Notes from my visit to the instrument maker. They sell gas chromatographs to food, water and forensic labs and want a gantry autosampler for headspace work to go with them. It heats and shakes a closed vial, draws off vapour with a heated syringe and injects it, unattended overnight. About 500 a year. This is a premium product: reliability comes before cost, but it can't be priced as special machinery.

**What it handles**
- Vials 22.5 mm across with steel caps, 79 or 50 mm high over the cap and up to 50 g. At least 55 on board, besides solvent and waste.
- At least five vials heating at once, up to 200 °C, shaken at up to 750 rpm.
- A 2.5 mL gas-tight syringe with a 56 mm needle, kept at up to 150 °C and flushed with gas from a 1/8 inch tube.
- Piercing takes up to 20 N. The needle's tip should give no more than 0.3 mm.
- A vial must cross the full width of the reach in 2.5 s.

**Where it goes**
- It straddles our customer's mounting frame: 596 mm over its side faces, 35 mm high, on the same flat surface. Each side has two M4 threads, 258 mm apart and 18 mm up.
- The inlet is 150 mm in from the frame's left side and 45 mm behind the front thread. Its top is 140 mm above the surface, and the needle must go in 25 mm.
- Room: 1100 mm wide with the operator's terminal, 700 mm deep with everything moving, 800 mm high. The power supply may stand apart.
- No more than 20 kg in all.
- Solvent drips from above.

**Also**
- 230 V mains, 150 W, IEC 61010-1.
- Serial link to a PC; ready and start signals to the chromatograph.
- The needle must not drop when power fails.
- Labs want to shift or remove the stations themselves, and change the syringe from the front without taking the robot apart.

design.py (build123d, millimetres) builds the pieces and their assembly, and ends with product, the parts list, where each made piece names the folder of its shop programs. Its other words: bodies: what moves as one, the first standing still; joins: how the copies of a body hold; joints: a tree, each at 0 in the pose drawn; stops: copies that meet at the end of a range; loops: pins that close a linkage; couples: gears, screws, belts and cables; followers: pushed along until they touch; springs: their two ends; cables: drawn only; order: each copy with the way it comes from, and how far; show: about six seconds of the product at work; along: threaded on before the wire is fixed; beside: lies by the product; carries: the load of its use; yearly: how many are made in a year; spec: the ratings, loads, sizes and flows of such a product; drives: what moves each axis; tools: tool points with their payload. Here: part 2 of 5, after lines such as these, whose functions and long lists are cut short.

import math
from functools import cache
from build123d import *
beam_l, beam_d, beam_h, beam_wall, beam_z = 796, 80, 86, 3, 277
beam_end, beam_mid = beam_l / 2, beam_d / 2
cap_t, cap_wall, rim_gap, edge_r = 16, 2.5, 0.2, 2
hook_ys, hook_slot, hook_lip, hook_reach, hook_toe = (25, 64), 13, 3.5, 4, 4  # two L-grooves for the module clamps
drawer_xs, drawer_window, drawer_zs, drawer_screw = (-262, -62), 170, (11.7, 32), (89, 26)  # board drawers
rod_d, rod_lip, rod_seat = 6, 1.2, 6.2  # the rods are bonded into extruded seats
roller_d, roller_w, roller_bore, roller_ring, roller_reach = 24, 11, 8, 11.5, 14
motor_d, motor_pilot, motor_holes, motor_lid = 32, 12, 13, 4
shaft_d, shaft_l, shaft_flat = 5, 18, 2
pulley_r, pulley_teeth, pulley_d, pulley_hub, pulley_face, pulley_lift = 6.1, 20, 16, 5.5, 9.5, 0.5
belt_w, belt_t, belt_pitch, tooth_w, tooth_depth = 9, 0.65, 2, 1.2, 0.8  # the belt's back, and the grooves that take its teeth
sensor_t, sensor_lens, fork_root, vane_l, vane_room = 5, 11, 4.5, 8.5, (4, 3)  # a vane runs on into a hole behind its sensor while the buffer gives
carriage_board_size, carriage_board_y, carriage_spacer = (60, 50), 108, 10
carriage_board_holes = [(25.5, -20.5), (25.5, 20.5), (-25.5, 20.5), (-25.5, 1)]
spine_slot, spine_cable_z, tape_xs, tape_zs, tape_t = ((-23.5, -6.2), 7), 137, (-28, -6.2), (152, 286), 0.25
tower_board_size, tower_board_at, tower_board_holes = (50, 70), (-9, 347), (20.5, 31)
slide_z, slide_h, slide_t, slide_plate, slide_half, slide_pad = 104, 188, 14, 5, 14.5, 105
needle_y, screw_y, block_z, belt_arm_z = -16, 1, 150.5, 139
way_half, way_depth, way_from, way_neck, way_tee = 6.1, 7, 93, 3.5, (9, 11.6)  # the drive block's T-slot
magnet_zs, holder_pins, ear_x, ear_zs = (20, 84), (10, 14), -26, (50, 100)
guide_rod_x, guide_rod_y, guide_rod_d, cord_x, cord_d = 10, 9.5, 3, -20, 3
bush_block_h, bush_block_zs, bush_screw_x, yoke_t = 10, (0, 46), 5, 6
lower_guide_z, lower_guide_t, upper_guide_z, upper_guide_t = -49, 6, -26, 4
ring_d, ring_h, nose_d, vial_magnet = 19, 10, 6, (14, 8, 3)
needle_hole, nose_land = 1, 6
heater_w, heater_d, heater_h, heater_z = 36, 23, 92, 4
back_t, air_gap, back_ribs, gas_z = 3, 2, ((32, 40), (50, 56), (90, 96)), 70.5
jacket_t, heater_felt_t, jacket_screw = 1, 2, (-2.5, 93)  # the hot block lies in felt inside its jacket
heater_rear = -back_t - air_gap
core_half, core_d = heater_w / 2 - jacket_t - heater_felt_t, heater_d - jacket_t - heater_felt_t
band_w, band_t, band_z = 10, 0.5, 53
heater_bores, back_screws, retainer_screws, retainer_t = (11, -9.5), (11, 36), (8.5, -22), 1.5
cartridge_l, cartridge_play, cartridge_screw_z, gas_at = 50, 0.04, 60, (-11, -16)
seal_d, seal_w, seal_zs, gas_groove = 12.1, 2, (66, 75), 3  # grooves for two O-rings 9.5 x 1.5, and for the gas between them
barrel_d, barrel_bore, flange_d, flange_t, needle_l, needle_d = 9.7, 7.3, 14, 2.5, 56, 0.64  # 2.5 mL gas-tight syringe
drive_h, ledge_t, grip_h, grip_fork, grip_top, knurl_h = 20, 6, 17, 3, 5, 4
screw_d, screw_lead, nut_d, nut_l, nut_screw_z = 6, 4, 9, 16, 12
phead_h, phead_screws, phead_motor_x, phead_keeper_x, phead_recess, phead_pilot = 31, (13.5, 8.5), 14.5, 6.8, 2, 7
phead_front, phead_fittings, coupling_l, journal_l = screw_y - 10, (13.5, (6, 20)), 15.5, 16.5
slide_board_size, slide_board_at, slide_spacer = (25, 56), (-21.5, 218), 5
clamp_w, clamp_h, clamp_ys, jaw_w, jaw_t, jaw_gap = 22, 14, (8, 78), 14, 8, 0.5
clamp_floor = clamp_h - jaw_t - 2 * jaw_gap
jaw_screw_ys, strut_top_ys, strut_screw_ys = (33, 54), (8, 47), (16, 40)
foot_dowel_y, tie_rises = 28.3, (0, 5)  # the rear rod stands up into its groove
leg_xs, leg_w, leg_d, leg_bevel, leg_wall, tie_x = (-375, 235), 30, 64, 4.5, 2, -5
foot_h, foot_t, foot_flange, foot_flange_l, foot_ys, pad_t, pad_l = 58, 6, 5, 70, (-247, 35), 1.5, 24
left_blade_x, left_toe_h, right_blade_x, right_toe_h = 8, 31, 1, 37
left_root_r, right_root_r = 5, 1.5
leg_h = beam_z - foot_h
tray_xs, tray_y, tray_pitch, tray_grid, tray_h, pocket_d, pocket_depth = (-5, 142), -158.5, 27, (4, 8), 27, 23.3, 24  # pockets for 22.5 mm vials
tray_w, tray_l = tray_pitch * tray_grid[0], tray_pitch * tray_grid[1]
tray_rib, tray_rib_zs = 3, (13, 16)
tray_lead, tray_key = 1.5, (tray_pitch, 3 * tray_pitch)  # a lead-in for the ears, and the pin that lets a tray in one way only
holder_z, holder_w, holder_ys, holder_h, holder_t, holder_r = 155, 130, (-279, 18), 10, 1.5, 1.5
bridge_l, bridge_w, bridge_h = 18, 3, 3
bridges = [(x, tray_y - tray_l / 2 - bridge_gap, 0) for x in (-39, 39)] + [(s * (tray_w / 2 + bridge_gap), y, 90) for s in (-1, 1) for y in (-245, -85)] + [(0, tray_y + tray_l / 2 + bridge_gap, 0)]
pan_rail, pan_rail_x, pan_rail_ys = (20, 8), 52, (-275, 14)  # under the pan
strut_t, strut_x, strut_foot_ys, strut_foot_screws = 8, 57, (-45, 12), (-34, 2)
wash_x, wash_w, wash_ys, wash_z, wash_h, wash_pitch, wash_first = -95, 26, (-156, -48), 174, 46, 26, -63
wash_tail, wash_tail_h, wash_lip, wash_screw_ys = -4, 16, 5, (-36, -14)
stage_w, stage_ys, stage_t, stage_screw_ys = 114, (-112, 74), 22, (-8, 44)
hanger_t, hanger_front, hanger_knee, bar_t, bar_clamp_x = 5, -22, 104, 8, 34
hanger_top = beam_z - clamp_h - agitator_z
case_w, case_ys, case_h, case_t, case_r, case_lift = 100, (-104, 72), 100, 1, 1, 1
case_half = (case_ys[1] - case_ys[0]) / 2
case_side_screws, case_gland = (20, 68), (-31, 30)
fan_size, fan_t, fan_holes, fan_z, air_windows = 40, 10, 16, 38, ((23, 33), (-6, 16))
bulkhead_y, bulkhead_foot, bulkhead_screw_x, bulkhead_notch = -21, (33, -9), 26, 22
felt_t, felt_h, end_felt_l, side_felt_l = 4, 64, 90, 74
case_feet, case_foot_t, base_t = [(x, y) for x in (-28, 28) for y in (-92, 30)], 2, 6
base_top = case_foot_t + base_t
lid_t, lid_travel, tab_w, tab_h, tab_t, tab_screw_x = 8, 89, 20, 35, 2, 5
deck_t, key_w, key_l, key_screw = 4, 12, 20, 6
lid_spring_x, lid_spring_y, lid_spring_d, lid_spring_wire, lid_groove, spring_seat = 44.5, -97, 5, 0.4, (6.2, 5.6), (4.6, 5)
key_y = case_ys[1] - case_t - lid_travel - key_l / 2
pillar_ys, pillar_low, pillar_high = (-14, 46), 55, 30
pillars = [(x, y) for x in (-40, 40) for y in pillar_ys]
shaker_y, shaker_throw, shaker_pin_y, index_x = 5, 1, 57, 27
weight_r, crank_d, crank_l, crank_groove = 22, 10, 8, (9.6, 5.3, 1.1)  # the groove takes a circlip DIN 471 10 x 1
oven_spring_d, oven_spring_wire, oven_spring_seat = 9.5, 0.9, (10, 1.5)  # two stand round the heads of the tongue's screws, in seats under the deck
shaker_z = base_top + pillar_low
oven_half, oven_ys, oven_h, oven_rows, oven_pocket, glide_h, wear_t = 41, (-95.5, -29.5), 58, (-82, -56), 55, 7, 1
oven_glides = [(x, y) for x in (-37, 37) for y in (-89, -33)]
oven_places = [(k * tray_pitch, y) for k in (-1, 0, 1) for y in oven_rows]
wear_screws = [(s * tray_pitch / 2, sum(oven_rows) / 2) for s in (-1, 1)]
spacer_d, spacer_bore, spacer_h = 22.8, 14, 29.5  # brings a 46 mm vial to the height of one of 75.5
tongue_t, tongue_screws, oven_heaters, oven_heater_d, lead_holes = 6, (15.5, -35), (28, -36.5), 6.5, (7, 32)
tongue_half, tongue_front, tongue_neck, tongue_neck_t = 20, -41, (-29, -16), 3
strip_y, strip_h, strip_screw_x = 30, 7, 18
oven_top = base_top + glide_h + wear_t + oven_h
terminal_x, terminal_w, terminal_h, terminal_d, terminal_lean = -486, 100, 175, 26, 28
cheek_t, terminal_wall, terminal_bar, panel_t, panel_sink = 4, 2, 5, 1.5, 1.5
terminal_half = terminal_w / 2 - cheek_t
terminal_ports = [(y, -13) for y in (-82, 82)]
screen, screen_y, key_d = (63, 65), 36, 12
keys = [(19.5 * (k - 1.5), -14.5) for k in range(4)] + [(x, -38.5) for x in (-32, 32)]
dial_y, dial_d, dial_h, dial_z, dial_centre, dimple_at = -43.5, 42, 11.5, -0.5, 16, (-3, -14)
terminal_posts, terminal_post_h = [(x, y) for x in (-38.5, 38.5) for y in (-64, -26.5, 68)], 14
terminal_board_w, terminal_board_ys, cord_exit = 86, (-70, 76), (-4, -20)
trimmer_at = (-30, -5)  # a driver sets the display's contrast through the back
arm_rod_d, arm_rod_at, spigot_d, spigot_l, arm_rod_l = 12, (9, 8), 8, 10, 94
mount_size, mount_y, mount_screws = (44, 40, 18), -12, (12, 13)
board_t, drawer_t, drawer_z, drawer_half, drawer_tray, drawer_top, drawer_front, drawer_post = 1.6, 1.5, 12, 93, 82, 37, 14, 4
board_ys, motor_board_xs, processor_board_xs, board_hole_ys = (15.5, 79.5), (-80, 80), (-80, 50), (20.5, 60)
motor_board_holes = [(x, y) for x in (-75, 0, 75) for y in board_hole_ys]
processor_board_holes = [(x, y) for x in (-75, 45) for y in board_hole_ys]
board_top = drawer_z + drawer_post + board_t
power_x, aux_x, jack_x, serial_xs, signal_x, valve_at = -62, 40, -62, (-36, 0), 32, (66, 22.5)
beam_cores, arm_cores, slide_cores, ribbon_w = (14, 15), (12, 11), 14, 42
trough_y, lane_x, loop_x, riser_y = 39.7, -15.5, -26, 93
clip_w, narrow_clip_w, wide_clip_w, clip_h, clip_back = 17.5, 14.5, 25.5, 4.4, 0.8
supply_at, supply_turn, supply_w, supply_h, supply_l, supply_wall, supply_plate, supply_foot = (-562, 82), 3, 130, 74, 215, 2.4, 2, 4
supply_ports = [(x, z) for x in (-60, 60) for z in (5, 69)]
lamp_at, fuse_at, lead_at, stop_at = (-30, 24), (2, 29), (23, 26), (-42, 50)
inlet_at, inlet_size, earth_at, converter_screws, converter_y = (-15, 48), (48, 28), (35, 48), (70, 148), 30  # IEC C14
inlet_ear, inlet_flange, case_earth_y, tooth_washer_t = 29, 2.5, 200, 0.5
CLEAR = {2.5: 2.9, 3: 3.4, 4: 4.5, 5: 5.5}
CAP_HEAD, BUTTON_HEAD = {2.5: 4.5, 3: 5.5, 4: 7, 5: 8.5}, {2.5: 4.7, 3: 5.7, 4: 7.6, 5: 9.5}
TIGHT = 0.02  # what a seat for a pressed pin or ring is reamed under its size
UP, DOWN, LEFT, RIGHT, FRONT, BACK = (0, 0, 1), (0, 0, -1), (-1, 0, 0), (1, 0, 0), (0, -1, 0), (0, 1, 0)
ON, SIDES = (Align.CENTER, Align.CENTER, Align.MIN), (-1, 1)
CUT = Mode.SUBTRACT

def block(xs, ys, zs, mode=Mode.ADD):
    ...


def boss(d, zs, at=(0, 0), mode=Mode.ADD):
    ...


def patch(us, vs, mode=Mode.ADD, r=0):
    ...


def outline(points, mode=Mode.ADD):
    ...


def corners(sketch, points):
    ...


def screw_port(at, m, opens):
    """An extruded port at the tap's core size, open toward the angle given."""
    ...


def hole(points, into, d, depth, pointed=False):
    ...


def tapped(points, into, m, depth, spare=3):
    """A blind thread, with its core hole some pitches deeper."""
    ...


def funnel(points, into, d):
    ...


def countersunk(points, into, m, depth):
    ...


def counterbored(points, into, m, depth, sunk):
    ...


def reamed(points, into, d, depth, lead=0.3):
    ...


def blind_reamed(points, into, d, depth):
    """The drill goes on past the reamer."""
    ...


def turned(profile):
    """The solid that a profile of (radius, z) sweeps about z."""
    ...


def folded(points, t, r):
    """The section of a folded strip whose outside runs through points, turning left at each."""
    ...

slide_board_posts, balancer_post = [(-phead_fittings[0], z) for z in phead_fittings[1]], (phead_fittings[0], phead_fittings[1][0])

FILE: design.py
@cache
def make_plunger_head():
    """Holds the lead screw's two bearings and the motor in line"""
    with BuildPart() as part:
        block((-heater_w / 2, heater_w / 2), (phead_front, screw_y + 12), (0, phead_h))
        with BuildSketch(Plane.XZ):
            patch((-9, 9), (12, phead_h - 3), r=3.5)
        extrude(amount=20, both=True, mode=CUT)
        with BuildSketch():
            with Locations((0, screw_y)):
                SlotOverall(22, 14)
        extrude(amount=phead_recess, mode=CUT)
        reamed([(0, screw_y, phead_recess)], UP, 9, 8)
        reamed([(0, screw_y, phead_h)], DOWN, phead_pilot, phead_h)
        tapped([(s * phead_keeper_x, screw_y, phead_recess) for s in SIDES], UP, 3, 6)
        counterbored([(s * phead_screws[0], phead_screws[1], phead_h) for s in SIDES], DOWN, 3, phead_h, 3.5)
        tapped([(s * phead_motor_x, screw_y, phead_h) for s in SIDES], DOWN, 3, 6)
        tapped([(x, phead_front, z) for x, z in (*slide_board_posts, balancer_post)], BACK, 3, 6.5)
    return part.part


coupling_screw_zs = (5.5, 12.5)


@cache
def make_coupling():
    """Its nose holds the bearings' inner rings against the screw's shoulder"""
    with BuildPart() as part:
        add(turned([(2, 0), (2.7, 0), (2.7, 2.5), (4.75, 2.5), (4.75, coupling_l), (2.3, coupling_l), (2, coupling_l - 0.3)]))
        hole([(0, -5, z) for z in coupling_screw_zs], BACK, 3, 5)
    return part.part


@cache
def make_drive_block():
    """Its greased T slides in the carriage's slot and bears the plunger's tilting moment; its ledge takes the plunger holder"""
    with BuildPart() as part:
        block((0.05 - way_half, way_half - 0.05), (-1, way_depth - 0.05), (0, drive_h))
        block((0.2 - way_neck, way_neck - 0.2), (0, way_tee[1] - 0.2), (0, drive_h))
        block((0.2 - way_half, way_half - 0.2), (way_tee[0] + 0.05, way_tee[1] - 0.2), (0, drive_h))
        block((-7, 7), (-7, -0.2), (0, drive_h))
        block((-7, 7), (needle_y - 7, -7), (drive_h - ledge_t, drive_h))
        with BuildSketch():
            patch((-2.2, 2.2), (needle_y - 12, needle_y + 2.2), r=2.1)
        extrude(amount=drive_h, mode=CUT)
        reamed([(0, screw_y, drive_h)], DOWN, nut_d, nut_l)
        hole([(0, -7, nut_screw_z)], BACK, 3, 7)
        hole([(0, screw_y, 0)], UP, screw_d + 0.5, drive_h)
    return part.part


@cache
def make_plunger_holder():
    """The plunger's button lies on its fork, under a knurled disc on the stud"""
    with BuildPart() as part:
        block((-8, 8), (-7.5, 8.7), (0, grip_h))
        block((-8, 8), (-7.5, 6.9), (grip_fork, grip_h - grip_top), CUT)
        with BuildSketch():
            patch((-3.7, 3.7), (-12, 3.7), r=3.6)
        extrude(amount=grip_fork, mode=CUT)
        hole([(0, 0, grip_h)], DOWN, 4, grip_top)
    return part.part


@cache
def make_knurled_nut():
    return turned([(2, 0), (6.1, 0), (6.5, 0.4), (6.5, knurl_h - 0.4), (6.1, knurl_h), (2, knurl_h)])


# ======== Heated syringe holder

heater_top = heater_z + heater_h
gas_grooves = [(z, seal_w) for z in seal_zs] + [(gas_z, gas_groove)]


@cache
def make_syringe_heater():
    """Flushing gas comes down from its top into a groove round the barrel's side port, between two O-rings. It lies inside the jacket"""
    front = heater_rear - core_d
    with BuildPart() as part:
        with BuildSketch():
            patch((-core_half, core_half), (front, heater_rear), r=1)
        extrude(amount=heater_h)
        hole([(0, needle_y, heater_h)], DOWN, barrel_d + 0.1, heater_h)
        hole([(0, needle_y, heater_h)], DOWN, flange_d + 0.5, flange_t)
        for z, w in gas_grooves:
            boss(seal_d, (z - heater_z - w / 2, z - heater_z + w / 2), (0, needle_y), CUT)
        blind_reamed([(s * heater_bores[0], heater_bores[1], heater_h) for s in SIDES], DOWN, 5, cartridge_l)
        hole([(*gas_at, heater_h)], DOWN, 2.2, heater_top - gas_z, pointed=True)
        tapped([(*gas_at, heater_h)], DOWN, 4, 6)
        hole([(-core_half, gas_at[1], gas_z - heater_z)], RIGHT, 2, core_half - 4)
        tapped([(-core_half, gas_at[1], gas_z - heater_z)], RIGHT, 3, 3.8)
        tapped([(s * retainer_screws[0], retainer_screws[1], heater_h) for s in SIDES], DOWN, 3, 6)
        tapped([(s * back_screws[0], heater_rear, back_screws[1] - heater_z) for s in SIDES], FRONT, 3, 8)
        set_screws = [(s * heater_bores[0], front, cartridge_screw_z - heater_z) for s in SIDES]
        hole(set_screws, BACK, 3, heater_bores[1] - front)
        hole(set_screws, BACK, CLEAR[3], 6)
    return part.part


back_half, jacket_screw_zs = heater_w / 2 - jacket_t, (band_z, jacket_screw[1])


@cache
def make_heater_back():
    """Its ribs leave air behind the heater, which keeps the heat from the carriage and the magnets; the jacket is screwed to their ends"""
    with BuildPart() as part:
        block((-back_half, back_half), (-back_t, 0), (0, heater_h))
        for zs in back_ribs:
            block((-back_half, back_half), (heater_rear, 0), [z - heater_z for z in zs])
        hole([(0, 0, z - heater_z) for z in magnet_zs], FRONT, 10.1, back_t)
        hole([(s * holder_pins[0], 0, holder_pins[1] - heater_z) for s in SIDES], FRONT, 3.1, back_t)
        countersunk([(s * back_screws[0], 0, back_screws[1] - heater_z) for s in SIDES], FRONT, 3, -heater_rear)
        for s in SIDES:
            tapped([(s * back_half, jacket_screw[0], z - heater_z) for z in jacket_screw_zs], (-s, 0, 0), 2.5, 8)
    return part.part


jacket_front, jacket_back = heater_rear - heater_d, -0.1
band_half, band_front = heater_w / 2 + band_t, jacket_front - band_t


def wrap(half, front, back, t):
    """The section of a U round the heater, by its outside."""
    return folded([(-half, back), (-half, front), (half, front), (half, back)], t, 1)


@cache
def make_heater_jacket():
    """It touches only the felt and the laminate, and stays near 100 C with the block at 150."""
    with BuildPart() as part:
        extrude(wrap(heater_w / 2, jacket_front, jacket_back, jacket_t), heater_h, dir=UP)
        hole([(-heater_w / 2, jacket_screw[0], z - heater_z) for z in jacket_screw_zs], RIGHT, CLEAR[2.5] - 0.2, heater_w)
    return part.part


@cache
def make_heater_band():
    with BuildPart() as part:
        extrude(wrap(band_half, band_front, jacket_back, band_t), band_w / 2, both=True)
        hole([(-band_half, jacket_screw[0], 0)], RIGHT, CLEAR[2.5], 2 * band_half)
    return part.part


@cache
def make_syringe_retainer():
    """Holds the barrel's flange down"""
    with BuildPart() as part:
        with BuildSketch():
            with Locations((0, retainer_screws[1])):
                SlotCenterToCenter(2 * retainer_screws[0], 6.4)
            patch((-7.5, 7.5), (retainer_screws[1], needle_y + 4.5), r=1.5)
            patch((-4, 4), (needle_y - 4, 0), CUT, r=3.9)
            with Locations(*[(s * retainer_screws[0], retainer_screws[1]) for s in SIDES]):
                Circle(CLEAR[3] / 2, mode=CUT)
        extrude(amount=retainer_t)
    return part.part


# ======== Needle guide

def guide_plan(nose_r):
    with BuildSketch() as plan:
        outline([(-slide_half, guide_rod_y + 4), (-slide_half, guide_rod_y - 5), (-nose_r, needle_y), (nose_r, needle_y), (slide_half, guide_rod_y - 5), (slide_half, guide_rod_y + 4)])
        with Locations((0, needle_y)):
            Circle(nose_r)
    return plan.sketch


@cache
def make_lower_guide():
    with BuildPart() as part:
        extrude(guide_plan(8), lower_guide_t, dir=UP)
        reamed([(s * guide_rod_x, guide_rod_y, lower_guide_t) for s in SIDES], DOWN, guide_rod_d - TIGHT, lower_guide_t)
        reamed([(0, needle_y, lower_guide_t)], DOWN, nose_d, lower_guide_t)
    return part.part


@cache
def make_upper_guide():
    """Steadies the needle's middle, and is pushed up by the lower guide. The needle is threaded in from above, through a funnel."""
    with BuildPart() as part:
        extrude(guide_plan(5), upper_guide_t, dir=UP)
        reamed([(s * guide_rod_x, guide_rod_y, upper_guide_t) for s in SIDES], DOWN, guide_rod_d + 0.1, upper_guide_t)
        reamed([(0, guide_rod_y, upper_guide_t)], DOWN, guide_rod_d - 0.05, upper_guide_t)
        hole([(0, needle_y, upper_guide_t)], DOWN, needle_hole, upper_guide_t)
        funnel([(0, needle_y, upper_guide_t)], DOWN, 6.5)
    return part.part


@cache
def make_guide_nose():
    r, length, bore = (nose_d + TIGHT) / 2, ring_h + lower_guide_t, needle_hole / 2
    return turned([(bore, 0), (r - 0.3, 0), (r, 0.3), (r, length - 0.3), (r - 0.3, length), (2, length), (2, nose_land + 0.9), (bore, nose_land)])


@cache
def make_magnet_ring():
    with BuildPart() as part:
        boss(ring_d, (0, ring_h))
        fillet(part.edges().group_by(Axis.Z)[-1], 3.5)
        fillet(part.edges().group_by(Axis.Z)[0], 1.5)
        hole([(0, 0, 0)], UP, nose_d, ring_h)
        hole([(0, 0, 0)], UP, vial_magnet[0] + 0.1, vial_magnet[2])
    return part.part


@cache
def make_bush_block():
    """The guide's rods slide in two of these behind the carriage"""
    with BuildPart() as part:
        block((cord_x - 4, slide_half), (slide_plate, slide_t - 0.5), (0, bush_block_h))
        reamed([(x, guide_rod_y, bush_block_h) for x in (-guide_rod_x, 0, guide_rod_x)], DOWN, guide_rod_d + 0.1, bush_block_h)
        hole([(cord_x, guide_rod_y, bush_block_h)], DOWN, cord_d + 0.6, bush_block_h)
        hole([(s * bush_screw_x, slide_plate, bush_block_h / 2) for s in SIDES], BACK, 3, slide_t)
    return part.part


@cache
def make_guide_yoke():
    """Joins the rods; its arm takes the cord, the sensor's beam and the lock's pin"""
    with BuildPart() as part:
        block((ear_x - 3, slide_half), (slide_plate + 1, slide_t - 1), (0, yoke_t))
        reamed([(s * guide_rod_x, guide_rod_y, 0) for s in SIDES], UP, guide_rod_d - TIGHT, yoke_t)
        hole([(cord_x, guide_rod_y, 0)], UP, cord_d + 0.6, yoke_t)
    return part.part


# ======== Clamps, legs and feet

def clamp_section():
    with BuildSketch() as section:
        patch((-clamp_w / 2, clamp_w / 2), (-clamp_h, 0), r=0.6)
        patch((-jaw_w / 2 - 0.3, jaw_w / 2 + 0.3), (clamp_floor - clamp_h, 1), CUT, r=0.5)
    return Plane.XZ.offset(-clamp_ys[0]) * section.sketch


@cache
def make_clamp():
    with BuildPart() as part:
        extrude(clamp_section(), clamp_ys[1] - clamp_ys[0], dir=BACK)
        countersunk([(0, y, clamp_floor - clamp_h) for y in strut_screw_ys], DOWN, 4, clamp_floor)
        hole([(0, jaw_screw_ys[1], -clamp_h)], UP, CLEAR[5], clamp_floor)
    return part.part


hook_post, hook_shift = 6, 4


@cache
def make_jaw():
    """Hooks into the beam's two grooves; M5 at 3 N m draws it down, and the clamp or leg up. The rear screw's tip stands in its groove and keeps it hooked."""
    backs = [y - 0.1 for y in hook_ys]
    with BuildPart() as part:
        with BuildSketch(Plane.YZ) as side:
            patch((backs[0] - hook_post, backs[1]), (-jaw_gap - jaw_t, -jaw_gap))
            for y in backs:
                patch((y - hook_post, y), (-jaw_gap, hook_lip + hook_toe))
                patch((y, y + hook_reach - 0.3), (hook_lip, hook_lip + hook_toe))
            fillet(corners(side, [(y, hook_lip) for y in backs]), 1.6)
            for y, way in ((backs[0], 1), (backs[1] - hook_post, -1)):  # rounded roots, below the face that looks at the beam
                with Locations((y + way * 1.6, -jaw_gap + 0.6)):
                    Circle(1.6, mode=CUT)
        extrude(amount=jaw_w / 2, both=True)
        hole([(0, y, -jaw_gap - jaw_t) for y in jaw_screw_ys], UP, 5, jaw_t)
    return part.part


def leg_section():
    with BuildSketch() as section:
        Rectangle(leg_w, leg_d)
        chamfer(section.vertices(), leg_bevel)
        offset(amount=-leg_wall, kind=Kind.INTERSECTION, mode=CUT)
        for s in SIDES:
            patch((tie_x - 3, tie_x + 3), (s * (foot_dowel_y - 2.8), s * (leg_d / 2 - 1)), r=1)  # oblong ports for the foot's dowels
            with Locations((tie_x, s * foot_dowel_y)):
                SlotOverall(3.9, 3.2, rotation=90, mode=CUT)
                Rectangle(4, 1.4, rotation=-90 * s, align=(Align.MIN, Align.CENTER), mode=CUT)
            with Locations((0, s * leg_d / 2)), GridLocations(3, 1, 7, 1):
                outline([(-0.8, 0), (0.8, 0), (0.3, -s * 0.4), (-0.3, -s * 0.4)], CUT)
    return section.sketch


@cache
def make_leg():
    with BuildPart() as part:
        extrude(leg_section(), leg_h, dir=UP)
    return part.part


def foot_section(blade_x, root_r):
    with BuildSketch(Plane.XZ.offset(-foot_ys[0])) as section:
        patch((-leg_w / 2, blade_x + foot_t), (foot_h - foot_flange, foot_h))
        patch((blade_x, blade_x + foot_t), (pad_t, foot_h))
        fillet(corners(section, [(blade_x, foot_h - foot_flange)]), root_r)
    return section.sketch


foot_pad_ys, foot_hole_z = (foot_ys[0] + pad_l / 2, foot_ys[1] - pad_l / 2), 18


def foot(blade_x, root_r, top):
    """A blade with a flange under the leg; top is its upper edge from the leg to the toe."""
    front, back = foot_ys
    with BuildPart() as part:
        extrude(foot_section(blade_x, root_r), back - front, dir=BACK)
        with BuildSketch(Plane.YZ) as side:
            outline([(back, pad_t), (back, foot_h), (-foot_flange_l / 2, foot_h), *top, (front, pad_t)])
            fillet(corners(side, top), 4.5)
            patch((front + pad_l + 2, back - pad_l - 2), (-10, pad_t + 3), CUT, r=4.5)
        extrude(amount=leg_w, both=True, mode=Mode.INTERSECT)
        block((-leg_w, blade_x), (front, -foot_flange_l / 2), (0, foot_h), CUT)
        hole([(tie_x, y - beam_mid, foot_h) for y in jaw_screw_ys], DOWN, CLEAR[5], foot_flange)
        hole([(tie_x, s * foot_dowel_y, foot_h) for s in SIDES], DOWN, 3 - TIGHT, foot_flange)
        hole([(blade_x, y, foot_hole_z) for y in foot_pad_ys], RIGHT, CLEAR[4], foot_t)  # for bolting to a chromatograph
    return part.part


@cache
def make_left_foot():
    return foot(left_blade_x, left_root_r, [(-foot_flange_l / 2, left_toe_h), (foot_ys[0], left_toe_h)])


@cache
def make_right_foot():
    return foot(right_blade_x, right_root_r, [(foot_ys[0], right_toe_h)])


@cache
def make_foot_pad():
    with BuildPart() as part:
        Box(foot_t, pad_l - 2, pad_t, align=ON)
    return part.part


# ======== Trays and wash rack

def strut(height, foot, screws):
    """A plate that hangs from a clamp and leans forward. z = 0 is its top."""
    with BuildPart() as part:
        with BuildSketch(Plane.YZ):
            outline([(strut_top_ys[0], 0), (foot[0], 10 - height), (foot[0], -height), (foot[1], -height), (strut_top_ys[1], -20), (strut_top_ys[1], 0)])
        extrude(amount=strut_t / 2, both=True)
        tapped([(0, y, 0) for y in strut_screw_ys], DOWN, 4, 8.5)
        tapped([(0, y, -height) for y in screws], UP, 4, 10)
    return part.part


@cache
def make_tray_strut():
    return strut(beam_z - clamp_h - holder_z, strut_foot_ys, strut_foot_screws)


@cache
def make_wash_strut():
    return strut(beam_z - clamp_h - wash_z - wash_tail_h, (strut_foot_ys[0], wash_tail), wash_screw_ys)


holder_fold = holder_r + holder_t
holder_screws, key_stud = [(s * strut_x, y) for s in SIDES for y in strut_foot_screws], (tray_key[0], tray_y + tray_key[1])


@cache
def make_tray_holder():
    """A folded pan, upside down, with lanced ears that locate the tray. z = 0 is its top."""
    half, (front, back), rise = holder_w / 2, holder_ys, holder_t * math.tan(math.radians(22.5))
    with BuildPart() as part:
        across = Plane.XZ.offset(-front - holder_fold) * folded([(half, -holder_h), (half, 0), (-half, 0), (-half, -holder_h)], holder_t, holder_r)
        along = Plane.YZ * folded([(back, -holder_h), (back, 0), (front, 0), (front, -holder_h)], holder_t, holder_r)
        extrude(across, back - front - 2 * holder_fold, dir=BACK)
        extrude(along, half - holder_fold, both=True)
        hole([(x, y, 0) for x, y in (*holder_screws, key_stud)], DOWN, CLEAR[4], holder_t)
        for x, y, turn in bridges:
            a, b = bridge_l / 2, bridge_l / 2 - bridge_h
            upright = Plane(origin=(x, y, 0), x_dir=Vector(1, 0).rotate(Axis.Z, turn), z_dir=Vector(0, -1).rotate(Axis.Z, turn))
            with BuildSketch(upright):
                outline([(-a, 0), (-b, bridge_h), (b, bridge_h), (a, 0)])
            extrude(amount=bridge_w / 2, both=True)
            with BuildSketch(upright):
                outline([(rise - a, -holder_t), (rise - b, bridge_h - holder_t), (b - rise, bridge_h - holder_t), (a - rise, -holder_t)])
            extrude(amount=bridge_w / 2, both=True, mode=CUT)
    return part.part


@cache
def make_pan_rail():
    """Carries the pan out from its strut"""
    with BuildPart() as part:
        block((-pan_rail[0] / 2, pan_rail[0] / 2), pan_rail_ys, (-pan_rail[1], 0))
        hole([(strut_x - pan_rail_x, y, 0) for y in strut_foot_screws], DOWN, CLEAR[4], pan_rail[1])
    return part.part


@cache
def make_tray():
    pockets = [(*place.position,)[:2] + (tray_h,) for place in GridLocations(tray_pitch, tray_pitch, *tray_grid)]
    with BuildPart() as part:
        Box(tray_w, tray_l, tray_h, align=ON)
        chamfer(part.edges().group_by(Axis.Z)[0], tray_lead)
        hole([(*tray_key, 0)], UP, 9, 10, pointed=True)
        block((-tray_w / 2, tray_w / 2), (-tray_l / 2 - tray_rib, tray_l / 2 + tray_rib), tray_rib_zs)  # a finger rib at each end
        reamed(pockets, DOWN, pocket_d, pocket_depth, lead=0.6)
        hole(pockets, DOWN, 6, tray_h)  # drains
    return part.part


@cache
def make_wash_rack():
    with BuildPart() as part:
        block((-wash_w / 2, wash_w / 2), wash_ys, (0, wash_h))
        block((-wash_w / 2, wash_w / 2), (wash_ys[1], wash_tail), (0, wash_tail_h))
        block((1.5 - wash_w / 2, wash_w / 2 - 1.5), (wash_ys[0], wash_tail), (0, wash_lip), CUT)
        hole([(0, wash_first - k * wash_pitch, wash_h) for k in range(4)], DOWN, pocket_d, wash_h - 2 * wash_lip)
        hole([(0, y, wash_tail_h) for y in wash_screw_ys], DOWN, CLEAR[4], wash_tail_h)
    return part.part


# ======== Agitator

stage_inner = stage_w / 2 - hanger_t
hanger_screws = [(y, -stage_t / 2) for y in stage_screw_ys] + [(y, hanger_top - bar_t / 2) for y in (12.5, 28)]
case_screw_z = case_foot_t + base_t / 2
fan_screws = [(a * fan_holes, fan_z + b * fan_holes) for a in SIDES for b in SIDES]
bulkhead_screws = [(s * bulkhead_screw_x, pillar_ys[0]) for s in SIDES]


def air_way():
    """The fan's air leaves by these windows in base and shelf"""
    with BuildSketch() as windows:
        for s in SIDES:
            patch([s * x for x in air_windows[0]], air_windows[1], r=3.5)
    return windows.sketch


@cache
def make_agitator_shelf():
    with BuildPart() as part:
        with BuildSketch() as plan:
            patch((-stage_w / 2, stage_w / 2), (stage_ys[0], hanger_front), r=1.5)
            patch((-stage_inner, stage_inner), (stage_ys[0], stage_ys[1]))
            fillet(corners(plan, [(s * stage_inner, hanger_front) for s in SIDES]), 3.2)
        extrude(amount=-stage_t)
        with BuildSketch(Plane.XY.offset(-stage_t)):  # hollow beneath
            patch((3 - stage_w / 2, stage_w / 2 - 3), (stage_ys[0] + 3, hanger_front - 3), r=7)
            patch((13 - stage_inner, stage_inner - 13), (stage_ys[0] + 3, stage_ys[1] - 3), r=7)
        extrude(amount=stage_t - 4, mode=CUT)
        extrude(air_way(), -4, mode=CUT)
        hole([(x, y, 0) for x, y in case_feet], DOWN, CLEAR[4], 4)
        for s in SIDES:
            tapped([(s * stage_inner, y, -stage_t / 2) for y in stage_screw_ys], (-s, 0, 0), 4, 8.5)
    return part.part


@cache
def make_agitator_hanger():
    with BuildPart() as part:
        with BuildSketch(Plane.YZ):
            outline([(hanger_front + 3.5, -stage_t), (stage_ys[1], -stage_t), (stage_ys[1], hanger_top), (clamp_ys[0], hanger_top), (hanger_front, hanger_knee), (hanger_front, 1), (hanger_front + 3.5, 1)])
            with Locations(*hanger_screws):
                Circle(CLEAR[4] / 2, mode=CUT)
        extrude(amount=hanger_t)
    return part.part


@cache
def make_agitator_bar():
    with BuildPart() as part:
        block((-stage_inner, stage_inner), strut_top_ys, (-bar_t, 0))
        hole([(s * bar_clamp_x, y, 0) for s in SIDES for y in strut_screw_ys], DOWN, 4, bar_t)
        for s in SIDES:
            tapped([(s * stage_inner, y, -bar_t / 2) for y, _ in hanger_screws[2:]], (-s, 0, 0), 4, 8.5)
    return part.part


def shell(rear):
    """Half of the case: y = 0 is its closed end and z = 0 its lower edge."""
    half, z = case_w / 2, case_screw_z - case_lift
    with BuildPart() as part:
        extrude(folded([(-half, case_half - 0.1), (-half, 0), (half, 0), (half, case_half - 0.1)], case_t, case_r), case_h, dir=UP)
        hole([(0, 0, z)], BACK, CLEAR[3], case_t)
        hole([(-half, y, z) for y in case_side_screws], RIGHT, CLEAR[3], case_w)
        if rear:  # the lead's hole, the fan's grille, and the seats of the lid's springs
            hole([(-case_gland[0], 0, case_gland[1])], BACK, 8, case_t)
            hole([(x, 0, z - case_lift) for x, z in fan_screws], BACK, CLEAR[3], case_t)
            with BuildSketch(Plane.XZ):
                with Locations((0, fan_z - case_lift)), GridLocations(5, 1, 7, 1):
                    SlotOverall(25, 3.5, rotation=90)
            extrude(amount=-case_t, mode=CUT)
            for s in SIDES:
                block((s * lid_spring_x - spring_seat[0] / 2, s * lid_spring_x + spring_seat[0] / 2), (0, case_t), (case_h, case_h + spring_seat[1]))
    return part.part


@cache
def make_front_shell():
    return shell(False)


@cache
def make_rear_shell():
    return shell(True)


case_inner, case_inner_ys = case_w / 2 - case_t, (case_ys[0] + case_t, case_ys[1] - case_t)
case_screws = [((0, y, case_screw_z), way) for y, way in zip(case_inner_ys, (FRONT, BACK))]
case_screws += [((s * case_inner, end + way * y, case_screw_z), (s, 0, 0)) for end, way in zip(case_ys, (1, -1)) for s in SIDES for y in case_side_screws]


@cache
def make_agitator_base():
    """The floor of the case"""
    with BuildPart() as part:
        with BuildSketch():
            patch((-case_inner, case_inner), case_inner_ys, r=2)
        extrude(amount=base_t)
        extrude(air_way(), base_t, mode=CUT)
        hole([(x, y, 0) for x, y in case_feet], UP, 4, base_t)
        hole([(x, y, 0) for x, y in oven_glides + bulkhead_screws + [(s * strip_screw_x, strip_y) for s in SIDES]], UP, 3, base_t)
        countersunk([(x, y, 0) for x, y in pillars], UP, 4, base_t)
        for (x, y, _), out in case_screws:
            tapped([(x, y, base_t / 2)], -Vector(out), 3, 6)
    return part.part


@cache
def make_bulkhead():
    """Parts the lagged oven from the drive's cooled bay; the tongue passes its notch"""
    top, back = case_lift + case_h - deck_t - 0.3, bulkhead_y + case_t
    with BuildPart() as part:
        extrude(Plane.YZ * folded([(bulkhead_y, top), (bulkhead_y, base_top), (bulkhead_foot[1], base_top)], case_t, case_r), bulkhead_foot[0], both=True)
        block((0.3 - case_inner, case_inner - 0.3), (bulkhead_y, back), (base_top + 4, top))
        with BuildSketch(Plane.XZ.offset(-back)):
            patch((-bulkhead_notch, bulkhead_notch), (oven_top - 1.5, top + 5), r=2)
        extrude(amount=case_t, mode=CUT)
        hole([(x, y, base_top) for x, y in bulkhead_screws], UP, CLEAR[3], case_t)
    return part.part


@cache
def make_shaker_plate():
    """Carries the agitator's motor, guide pin and index sensor"""
    with BuildPart() as part:
        with BuildSketch():
            patch((-46, 46), (bulkhead_y + 1.5, shaker_pin_y + 8), r=4)
            patch((-12, index_x + 6), (lead_holes[1] - 6, lead_holes[1] + 10), CUT, r=4)  # cable way
        extrude(amount=motor_lid)
        reamed([(0, shaker_y, motor_lid)], DOWN, motor_pilot, motor_lid)
        countersunk([(0, shaker_y + s * motor_holes, motor_lid) for s in SIDES], DOWN, 3, motor_lid)
        hole([(x, y, 0) for x, y in pillars], UP, CLEAR[4], motor_lid)
        reamed([(0, shaker_pin_y, motor_lid)], DOWN, 5 - TIGHT, motor_lid)
        hole([(index_x, shaker_y + sensor_lens, 0)], UP, 3, motor_lid)
    return part.part


eccentric_hub = oven_top - shaker_z - motor_lid - pulley_lift


@cache
def make_eccentric():
    """Crank pin and counterweight in one"""
    with BuildPart() as part:
        with BuildSketch() as plan:
            Circle(weight_r)
            patch((-weight_r, weight_r), (0, weight_r), CUT)
            Circle(8)
            fillet(corners(plan, [(-8, 0), (8, 0)]), 3.2)
        extrude(amount=eccentric_hub - 0.5)
        boss(12.5, (0, eccentric_hub), (0, shaker_throw))
        boss(crank_d, (0, eccentric_hub + crank_l), (0, shaker_throw))
        with Locations((0, shaker_throw, eccentric_hub + crank_groove[1])):
            add(sleeve(crank_d + 2, crank_groove[0], crank_groove[2]), mode=CUT)
        reamed([(0, 0, eccentric_hub + crank_l)], DOWN, shaft_d, eccentric_hub + crank_l)
        hole([(0, 8, 3)], FRONT, 3, 8)
    return part.part


@cache
def make_tongue():
    """Takes the eccentric's throw to the hot block; its thin, windowed neck lets little heat back"""
    with BuildPart() as part:
        with BuildSketch() as plan:
            side = [(tongue_half, tongue_front), (tongue_half, tongue_neck[0] - 3), (14, shaker_y), (9.5, shaker_pin_y + 11.5)]
            outline(side + [(-x, y) for x, y in side[::-1]])
            fillet(plan.vertices(), 3)
            patch((-13, 13), tongue_neck, CUT, r=3.5)
            with Locations((0, shaker_pin_y + shaker_throw)):
                SlotOverall(17, 11.1, rotation=90, mode=CUT)
        extrude(amount=tongue_t)
        block((-tongue_half, tongue_half), tongue_neck, (0, tongue_t - tongue_neck_t), CUT)
        reamed([(0, shaker_y + shaker_throw, 0)], UP, 19 - TIGHT, 5)
        hole([(0, shaker_y + shaker_throw, 0)], UP, 17, tongue_t)
        hole([(s * tongue_screws[0], tongue_screws[1], 0) for s in SIDES], UP, CLEAR[4], tongue_t)
        hole([(s * lead_holes[0], lead_holes[1], 0) for s in SIDES], UP, CLEAR[4], tongue_t)  # the heater's and the probe's leads leave where it moves least
    return part.part


@cache
def make_oven_block():
    """Six places for 20 mL vials"""
    with BuildPart() as part:
        block((-oven_half, oven_half), oven_ys, (0, oven_h))
        reamed([(x, y, oven_h) for x, y in oven_places], DOWN, pocket_d, oven_pocket, lead=0.6)
        tapped([(s * tongue_screws[0], tongue_screws[1], oven_h) for s in SIDES], DOWN, 4, 8)
        tapped([(x, y, 0) for x, y in wear_screws], UP, 3, 6)
        blind_reamed([(s * oven_heaters[0], oven_heaters[1], oven_h) for s in SIDES], DOWN, oven_heater_d, cartridge_l)
        hole([(s * oven_heaters[0], oven_ys[1], oven_h - cartridge_l / 2) for s in SIDES], FRONT, 3, oven_ys[1] - oven_heaters[1])
    return part.part


@cache
def make_wear_plate():
    """Hard strip under the oven, which rolls on four ball units"""
    with BuildPart() as part:
        with BuildSketch():
            patch((-oven_half, oven_half), oven_ys, r=1)
            with Locations(*wear_screws):
                Circle(CLEAR[3] / 2, mode=CUT)
        extrude(amount=wear_t)
    return part.part

@cache
def make_vial_spacer():
    """Stands under a 10 mL vial, and is hooked out by its bore for one of 20 mL"""
    r = spacer_d / 2
    return turned([(spacer_bore / 2, 0), (r - 0.5, 0), (r, 0.5), (r, spacer_h - 0.5), (r - 0.5, spacer_h), (spacer_bore / 2, spacer_h)])


def lagging(length):
    """Glass-fibre felt"""
    with BuildPart() as part:
        Box(length, felt_h, felt_t, align=ON)
    return part.part


@cache
def make_insulation():
    return lagging(side_felt_l)


@cache
def make_end_insulation():
    return lagging(end_felt_l)


@cache
def make_deck():
    """The top of the case, under the lid"""
    with BuildPart() as part:
        with BuildSketch():
            patch((0.2 - case_inner, case_inner - 0.2), (case_inner_ys[0] + 0.2, case_inner_ys[1] - 0.2), r=2)
            patch((-oven_half - 1, oven_half + 1), (oven_rows[0] - 14, oven_rows[1] + 14), CUT, r=13)
            patch((-key_w / 2 - 0.3, key_w / 2 + 0.3), (key_y - key_l / 2, case_ys[1]), CUT)
        extrude(amount=deck_t)
        countersunk([(x, y, deck_t) for x, y in pillars], DOWN, 4, deck_t)
        hole([(s * tongue_screws[0], tongue_screws[1], 0) for s in SIDES], UP, *oven_spring_seat)
    return part.part


@cache
def make_lid():
    with BuildPart() as part:
        with BuildSketch():
            patch((-case_w / 2, case_w / 2), case_ys, r=4)
        extrude(amount=lid_t)
        fillet(part.edges().group_by(Axis.Z)[-1], 1.5)
        tapped([(s * tab_screw_x, case_ys[0], 3.5) for s in SIDES], BACK, 3, 7.5)
        tapped([(0, key_y + s * key_screw, 0) for s in SIDES], UP, 2.5, 5.8, spare=2.2)
        with BuildSketch():  # the springs' grooves
            for x in (-lid_spring_x, lid_spring_x):
                patch((x - lid_groove[0] / 2, x + lid_groove[0] / 2), (lid_spring_y, case_ys[1] + 10), r=1.6)
        extrude(amount=lid_groove[1], mode=CUT)
    return part.part


key_h = deck_t + 3


@cache
def make_lid_key():
    """Guides the lid in the deck's slot and keeps it down. z = 0 lies on the lid"""
    with BuildPart() as part:
        block((-key_w / 2, key_w / 2), (-key_l / 2, key_l / 2), (-key_h, 0))
        block((-key_w / 2 - 3, key_w / 2 + 3), (-key_l / 2, key_l / 2), (-key_h, -deck_t - 0.4))
        hole([(0, s * key_screw, 0) for s in SIDES], DOWN, CLEAR[2.5], key_h)
    return part.part


@cache
def make_lid_tab():
    """The lip under the tower pushes the lid open by it."""
    with BuildPart() as part:
        with BuildSketch(Plane.XZ):
            patch((-tab_w / 2, tab_w / 2), (0.2, tab_h), r=2.5)
            with Locations(*[(s * tab_screw_x, 3.5) for s in SIDES]):
                Circle(CLEAR[3] / 2, mode=CUT)
        extrude(amount=tab_t)
    return part.part


# ======== Terminal

panel_half, panel_back = terminal_h / 2 - terminal_bar, -panel_sink - panel_t
terminal_board_top = terminal_post_h + board_t - terminal_d
mount_screw_places = [(a * mount_screws[0], mount_y + a * mount_screws[1]) for a in SIDES]


def terminal_section():
    half = terminal_h / 2
    with BuildSketch(Plane.YZ) as section:
        patch((-half, half), (-terminal_d, 0), r=edge_r)
        patch((terminal_wall - half, half - terminal_wall), (terminal_wall - terminal_d, panel_back - terminal_wall), CUT, r=1)
        patch((-panel_half, panel_half), (panel_back, 1), CUT)
        patch((3.5 - panel_half, panel_half - 3.5), (-10, 1), CUT)
        for y, z in terminal_ports:
            s = math.copysign(1, y)
            patch((y - s * 3, s * (half - 1)), (z - 3, z + 3), r=1)
            screw_port((y, z), 3, 90 + 90 * s)
    return section.sketch


@cache
def make_terminal_body():
    with BuildPart() as part:
        extrude(terminal_section(), terminal_half, both=True)
        for s in SIDES:
            hole([(s * terminal_half, y, z) for y, z in terminal_ports], (-s, 0, 0), 3, 8)
        hole([(x, y, -terminal_d) for x, y in (*terminal_posts, trimmer_at)], UP, 4.2, terminal_wall)
        hole([(x, y, -terminal_d) for x, y in mount_screw_places], UP, CLEAR[4], terminal_wall)
        hole([(cord_exit[0], -terminal_h / 2, cord_exit[1])], BACK, 6, terminal_wall)
    return part.part


@cache
def make_terminal_cheek():
    with BuildPart() as part:
        with BuildSketch(Plane.YZ):
            patch((-terminal_h / 2, terminal_h / 2), (-terminal_d, 0), r=edge_r)
        extrude(amount=cheek_t)
        countersunk([(cheek_t, y, z) for y, z in terminal_ports], LEFT, 3, cheek_t)
    return part.part


@cache
def make_terminal_panel():
    with BuildPart() as part:
        with BuildSketch():
            patch((0.2 - terminal_half, terminal_half - 0.2), (0.2 - panel_half, panel_half - 0.2))
            with Locations((0, screen_y)):
                RectangleRounded(*screen, 1, mode=CUT)
            with Locations(*keys):
                Circle(key_d / 2 + 0.4, mode=CUT)
            with Locations((0, dial_y)):
                Circle(4, mode=CUT)
        extrude(amount=panel_t)
    return part.part


dimple_r, dimple_depth, dial_screw_z = 5, 2.5, 5


@cache
def make_dial():
    """Turned to choose and pressed to enter; its centre button is one piece with it"""
    r, c = dial_d / 2, dial_centre / 2
    with BuildPart() as part:
        add(turned([(4.5, 0), (r - 0.5, 0), (r, 0.5), (r, dial_h - 1), (r - 1, dial_h), (0, dial_h), (0, 8.5), (3, 8.5), (3, 3), (4.5, 3)]))
        add(turned([(c - 0.5, dial_h - 0.8), (c + 0.5, dial_h - 0.8), (c + 0.5, dial_h), (c - 0.5, dial_h)]), mode=CUT)
        with Locations((*dimple_at, dial_h + dimple_r - dimple_depth)):
            Sphere(dimple_r, mode=CUT)
        hole([(r, 0, dial_screw_z)], LEFT, 3, r)
        hole([(r, 0, dial_screw_z)], LEFT, CLEAR[3], 11)
    return part.part


@cache
def make_terminal_mount():
    """z = 0 lies on the terminal's back"""
    with BuildPart() as part:
        Box(*mount_size, align=(Align.CENTER, Align.CENTER, Align.MAX))
        reamed([(mount_size[0] / 2, 0, -mount_size[2] / 2)], LEFT, arm_rod_d + 0.1, mount_size[0])
        tapped([(x, y - mount_y, 0) for x, y in mount_screw_places], DOWN, 4, 9.5)
        hole([(mount_screws[0], -mount_size[1] / 2, -mount_size[2] / 2)], BACK, 4, mount_size[1] / 2)
    return part.part


@cache
def make_terminal_rod():
    r, s = arm_rod_d / 2, spigot_d / 2 - 0.02
    return turned([(0, -spigot_l), (s - 0.5, -spigot_l), (s, 0.5 - spigot_l), (s, 0), (r, 0), (r, arm_rod_l - 0.5), (r - 0.5, arm_rod_l), (0, arm_rod_l)])


# ======== Boards and drawers

def board(xs, ys, holes, pins=(), lugs=()):
    with BuildPart() as part:
        with BuildSketch():
            patch(xs, ys)
            with Locations(*holes):
                Circle(1.6, mode=CUT)
            for pin in pins:
                with Locations(pin):
                    Circle(0.9, mode=CUT)
            for lug in lugs:
                with Locations(lug):
                    SlotOverall(2.8, 1.5, mode=CUT)
        extrude(amount=board_t)
    return part.part


def pegs(x, apart, back):
    """The two holes that hold a socket at the rear edge."""
    return [(x + s * apart / 2, beam_d - back) for s in SIDES]


@cache
def make_motor_board():
    return board(motor_board_xs, board_ys, motor_board_holes + pegs(aux_x, 33.3, 5) + [(power_x, beam_d - 6.6)], pegs(power_x, 4.2, 14) + pegs(power_x, 4.2, 19.4))


@cache
def make_processor_board():
    sockets = pegs(jack_x, 10.2, 7.9) + pegs(serial_xs[0], 25, 5) + pegs(serial_xs[1], 25, 5) + pegs(signal_x, 4.7, 4.7)
    return board(processor_board_xs, board_ys, processor_board_holes + sockets)


@cache
def make_tower_board():
    return board(*[(-size / 2, size / 2) for size in tower_board_size], [(a * tower_board_holes[0], b * tower_board_holes[1]) for a in SIDES for b in SIDES])


@cache
def make_carriage_board():
    return board(*[(-size / 2, size / 2) for size in carriage_board_size], carriage_board_holes)


slide_board_holes = [(x - slide_board_at[0], slide_h + z - slide_board_at[1]) for x, z in slide_board_posts]


@cache
def make_slide_board():
    return board(*[(-size / 2, size / 2) for size in slide_board_size], slide_board_holes)


@cache
def make_terminal_board():
    return board((-terminal_board_w / 2, terminal_board_w / 2), terminal_board_ys, terminal_posts, lugs=[(0.25, dial_y + s * 5.6) for s in SIDES])


# Openings in the drawers' faces: x, width, height, and the middle's height above the board; the narrow ones pass the plugs' latches
dsub_z, dsub_shells, dsub_locks = 6.3, {9: 17, 15: 25.3}, {9: 25, 15: 33.3}  # D-sub shells E and A, IEC 60807-3
lock_thread = (2.8, 0.635)  # 4-40 UNC
lock_xs = [[aux_x + s * dsub_locks[15] / 2 for s in SIDES], [x + s * dsub_locks[9] / 2 for x in serial_xs for s in SIDES]]
motor_openings = [(power_x, 11, 11, 5), (power_x, 7, 9, 10), (aux_x, dsub_shells[15] + 2, 10, dsub_z)]
processor_openings = [(jack_x, 12, 10, dsub_z), *[(x, dsub_shells[9] + 2, 10, dsub_z) for x in serial_xs], (signal_x, 17, 9, 4.5), (signal_x, 8, 8, 8)]


def drawer(posts, openings, locks, valve=False):
    """A face on the beam's rear wall, folded to a tray that carries the board inside."""
    face, fold = beam_d + drawer_t, drawer_z + 2 * drawer_t
    with BuildPart() as part:
        extrude(Plane.YZ * folded([(drawer_front, drawer_z), (face, drawer_z), (face, drawer_top)], drawer_t, drawer_t), drawer_tray, both=True)
        block((-drawer_half, drawer_half), (beam_d, face), (fold + 2, drawer_top))
        with BuildSketch(Plane.XZ.offset(-face)):
            for x, w, h, z in openings:
                patch((x - w / 2, x + w / 2), (board_top + z - h / 2, board_top + z + h / 2), r=1)
        extrude(amount=drawer_t, mode=CUT)
        hole([(s * drawer_screw[0], face, drawer_screw[1]) for s in SIDES], FRONT, CLEAR[3], drawer_t)
        hole([(x, face, board_top + dsub_z) for x in locks], FRONT, 3.1, drawer_t)
        hole([(x, y, drawer_z) for x, y in posts], UP, 4.2, drawer_t)
        if valve:
            hole([(valve_at[0], face, valve_at[1])], FRONT, 8.2, drawer_t)
    return part.part


@cache
def make_motor_drawer():
    return drawer(motor_board_holes, motor_openings, lock_xs[0])


@cache
def make_processor_drawer():
    return drawer(processor_board_holes, processor_openings, lock_xs[1], valve=True)


# ======== Supply

def supply_section():
    half = supply_w / 2
    with BuildSketch(Plane.XZ.offset(-supply_plate)) as section:
        patch((-half, half), (0, supply_h), r=3)
        patch((supply_wall - half, half - supply_wall), (supply_wall, supply_h - supply_wall), CUT, r=1)
        for x, z in supply_ports:
            sx, sz = math.copysign(1, x), math.copysign(1, z - supply_h / 2)
            patch((x - sx * 3, x + sx * 3.5), (z - sz * 3, z + sz * 3.5), r=1)
            screw_port((x, z), 3, math.degrees(math.atan2(-sz, -sx)))
    return section.sketch


@cache
def make_supply_case():
    with BuildPart() as part:
        extrude(supply_section(), supply_l - 2 * supply_plate, dir=BACK)
        hole([(x, supply_plate, z) for x, z in supply_ports], BACK, 3, 9.5)
        hole([(x, supply_l - supply_plate, z) for x, z in supply_ports], FRONT, 3, 9.5)
        hole([(0, y, 0) for y in converter_screws], UP, CLEAR[3], supply_wall)
        hole([(earth_at[0], case_earth_y, 0)], UP, CLEAR[4], supply_wall)  # the case's own earth stud
    return part.part


def supply_face():
    with BuildSketch(Plane.XZ) as face:
        patch((-supply_w / 2, supply_w / 2), (0, supply_h), r=3)
    return face.sketch


@cache
def make_supply_front():
    with BuildPart() as part:
        extrude(supply_face(), supply_plate, dir=BACK)
        countersunk([(x, 0, z) for x, z in supply_ports], BACK, 3, supply_plate)
        for (x, z), d in ((lamp_at, 5.1), (fuse_at, 10.2), (lead_at, 10.2), (stop_at, 16.2)):
            hole([(x, 0, z)], BACK, d, supply_plate)
    return part.part


@cache
def make_supply_rear():
    with BuildPart() as part:
        extrude(supply_face(), supply_plate, dir=FRONT)
        countersunk([(x, 0, z) for x, z in supply_ports], FRONT, 3, supply_plate)
        block(*[(inlet_at[0] - inlet_size[0] / 2, inlet_at[0] + inlet_size[0] / 2), (-supply_plate, 0), (inlet_at[1] - inlet_size[1] / 2, inlet_at[1] + inlet_size[1] / 2)], CUT)
        hole([(inlet_at[0] + s * inlet_ear, 0, inlet_at[1]) for s in SIDES], FRONT, CLEAR[3], supply_plate)
        hole([(earth_at[0], 0, earth_at[1])], FRONT, CLEAR[4], supply_plate)
    return part.part


# ======== Bought parts, to their catalogue sizes

def hex_socket(m, top, depth):
    with BuildSketch(Plane.XY.offset(top)) as socket:
        RegularPolygon(m / 2, 6, major_radius=False)
    extrude(socket.sketch, -depth, mode=CUT)


def shank(m, length):
    return [(0, -length), (0.39 * m, -length), (m / 2, 0.12 * m - length)]


@cache
def cap_screw(m, length):
    r = CAP_HEAD[m] / 2
    with BuildPart() as part:
        add(turned(shank(m, length) + [(m / 2, 0), (r, 0), (r, 0.9 * m), (r - 0.1 * m, m), (0, m)]))
        hex_socket(0.8 * m, m, 0.55 * m)
    return part.part


@cache
def button_screw(m, length):
    r, h = BUTTON_HEAD[m] / 2, 0.55 * m
    with BuildPart() as part:
        add(turned(shank(m, length) + [(m / 2, 0), (r, 0), (r, 0.15 * h), (0.91 * r, 0.4 * h), (0.42 * r, h), (0, h)]))
        hex_socket(0.62 * m, h, 0.6 * h)
    return part.part


@cache
def flat_screw(m, length):
    with BuildPart() as part:
        add(turned(shank(m, length) + [(m / 2, -0.62 * m), (1.12 * m, 0), (0, 0)]))
        hex_socket(0.62 * m, 0, 0.38 * m)
    return part.part


@cache
def set_screw(m, length):
    with BuildPart() as part:
        add(turned(shank(m, length) + [(m / 2, 0), (0, 0)]))
        hex_socket(m / 2, 0, min(0.5 * m, 0.4 * length))
    return part.part


@cache
def hex_screw(m, length, flats, h):
    with BuildPart() as part:
        with BuildSketch():
            RegularPolygon(flats / 2, 6, major_radius=False)
        extrude(amount=h)
        add(threaded_rod(m, length))
    return part.part


@cache
def threaded_rod(m, length):
    return turned(shank(m, length) + [(m / 2, 0), (0, 0)])


@cache
def hexagon(flats, h, bore):
    with BuildPart() as part:
        with BuildSketch():
            RegularPolygon(flats / 2, 6, major_radius=False)
            Circle(bore / 2, mode=CUT)
        extrude(amount=h)
    return part.part


@cache
def pin(d, length, lead=0.3):
    return turned([(0, 0), (d / 2 - lead, 0), (d / 2, lead), (d / 2, length - lead), (d / 2 - lead, length), (0, length)])


@cache
def sleeve(d, bore, length):
    return turned([(bore / 2, 0), (d / 2, 0), (d / 2, length), (bore / 2, length)])


@cache
def stepped(*steps, bore=0):
    """A round part from (diameter, from z, to z)."""
    with BuildPart() as part:
        for d, *zs in steps:
            boss(d, zs)
        if bore:
            boss(bore, (min(s[1] for s in steps), max(s[2] for s in steps)), mode=CUT)
    return part.part


@cache
def roller_wheel():
    with BuildPart() as part:
        add(sleeve(roller_d, roller_ring + 0.1, roller_w))
        with Locations((0, 0, roller_w / 2)):
            Torus(roller_reach, rod_d / 2 + 0.02, mode=CUT)
    return part.part


@cache
def gearmotor(gearhead, motor, end):
    """The lengths of gearhead, motor, and encoder or end cap, behind the face at z = 0."""
    with BuildPart() as part:
        add(stepped((motor_pilot, 0, 2), (motor_d, -gearhead, 0), (motor_d - 0.5, -gearhead - motor, -gearhead), (26, -gearhead - motor - end, -gearhead - motor)))
        hole([(0, 0, 2)], DOWN, shaft_d + 0.06, 14)
        hole([(s * motor_holes, 0, 0) for s in SIDES], DOWN, 3, 5.5)
    return part.part


@cache
def motor_shaft(d, length, flat):
    with BuildPart() as part:
        boss(d, (-11.9, length))
        block((flat, d), (-d, d), (3, length), CUT)
    return part.part


@cache
def toothed_wheel(bore, hub):
    """A GT2 wheel between two flanges, the lower of which is its hub."""
    with BuildPart() as part:
        with BuildSketch(Plane.XY.offset(hub)):
            Circle(pulley_r)
            with PolarLocations(pulley_r - 0.2, pulley_teeth):
                Circle(0.56, mode=CUT)
        extrude(amount=pulley_face)
        boss(pulley_d, (0, hub))
        boss(pulley_d, (hub + pulley_face, hub + pulley_face + 1))
        hole([(0, 0, 0)], UP, bore, 20)
        if hub > 1:
            hole([(pulley_d / 2, 0, hub / 2)], LEFT, 3, pulley_d / 2)
    return part.part


@cache
def belt(centres):
    """Its back alone is drawn, and the joint of an open belt's ends is left out"""
    with BuildPart() as part:
        with BuildSketch():
            with Locations((centres / 2, 0)):
                SlotCenterToCenter(centres, 2 * (pulley_r + belt_t))
                SlotCenterToCenter(centres, 2 * pulley_r, mode=CUT)
        extrude(amount=belt_w / 2, both=True)
    return part.part


@cache
def sensor():
    with BuildPart() as part:
        block((-sensor_lens - 4, 5), (-4, 4), (0, sensor_t))
        countersunk([(0, 0, sensor_t)], DOWN, 3, sensor_t)
    return part.part


@cache
def fork_sensor():
    """A flat fork; its beam crosses the slot at the lens."""
    with BuildPart() as part:
        block((-sensor_lens - 4, 5), (-6, 6), (0, sensor_t))
        block((-sensor_lens - 4, -fork_root), (-3, 3), (0, sensor_t), CUT)
        countersunk([(0, 0, sensor_t)], DOWN, 3, sensor_t)
    return part.part


@cache
def cable_clip(width):
    """Stuck on at z = 0, and open toward -x."""
    return box_part((-width, 0), (-5, 5), (0, clip_h), ((-width, -clip_back), (-5, 5), (1, clip_h - 1)))


@cache
def cable_tape():
    """Lies over the arm's two flat cables, and holds them down on the spine. y = 0 is the spine's face."""
    half, rise = (arm_cores[0] + 1) / 2 + 0.1, 0.7
    under = [(tape_xs[0], 0), (lane_x - half - rise, 0), (lane_x - half, -rise), (lane_x + half, -rise), (lane_x + half + rise, 0), (tape_xs[1], 0)]
    with BuildPart() as part:
        with BuildSketch(Plane.XY.offset(tape_zs[0])):
            outline(under + [(x, y - tape_t) for x, y in under[::-1]])
        extrude(amount=tape_zs[1] - tape_zs[0])
    return part.part


@cache
def heater_felt():
    with BuildPart() as part:
        extrude(wrap(back_half, jacket_front + jacket_t, heater_rear, heater_felt_t), heater_h, dir=UP)
    return part.part


@cache
def circlip():
    """DIN 471 10 x 1, as it lies in its groove."""
    r = crank_groove[0] / 2
    with BuildPart() as part:
        with BuildSketch():
            Circle(r + 1.6)
            with Locations(*[(s * 2.3, r + 1.3) for s in SIDES]):
                Circle(1.7)
                Circle(0.75, mode=CUT)
            Circle(r, mode=CUT)
            patch((-0.7, 0.7), (0, 2 * r), CUT)
        extrude(amount=1)
    return part.part
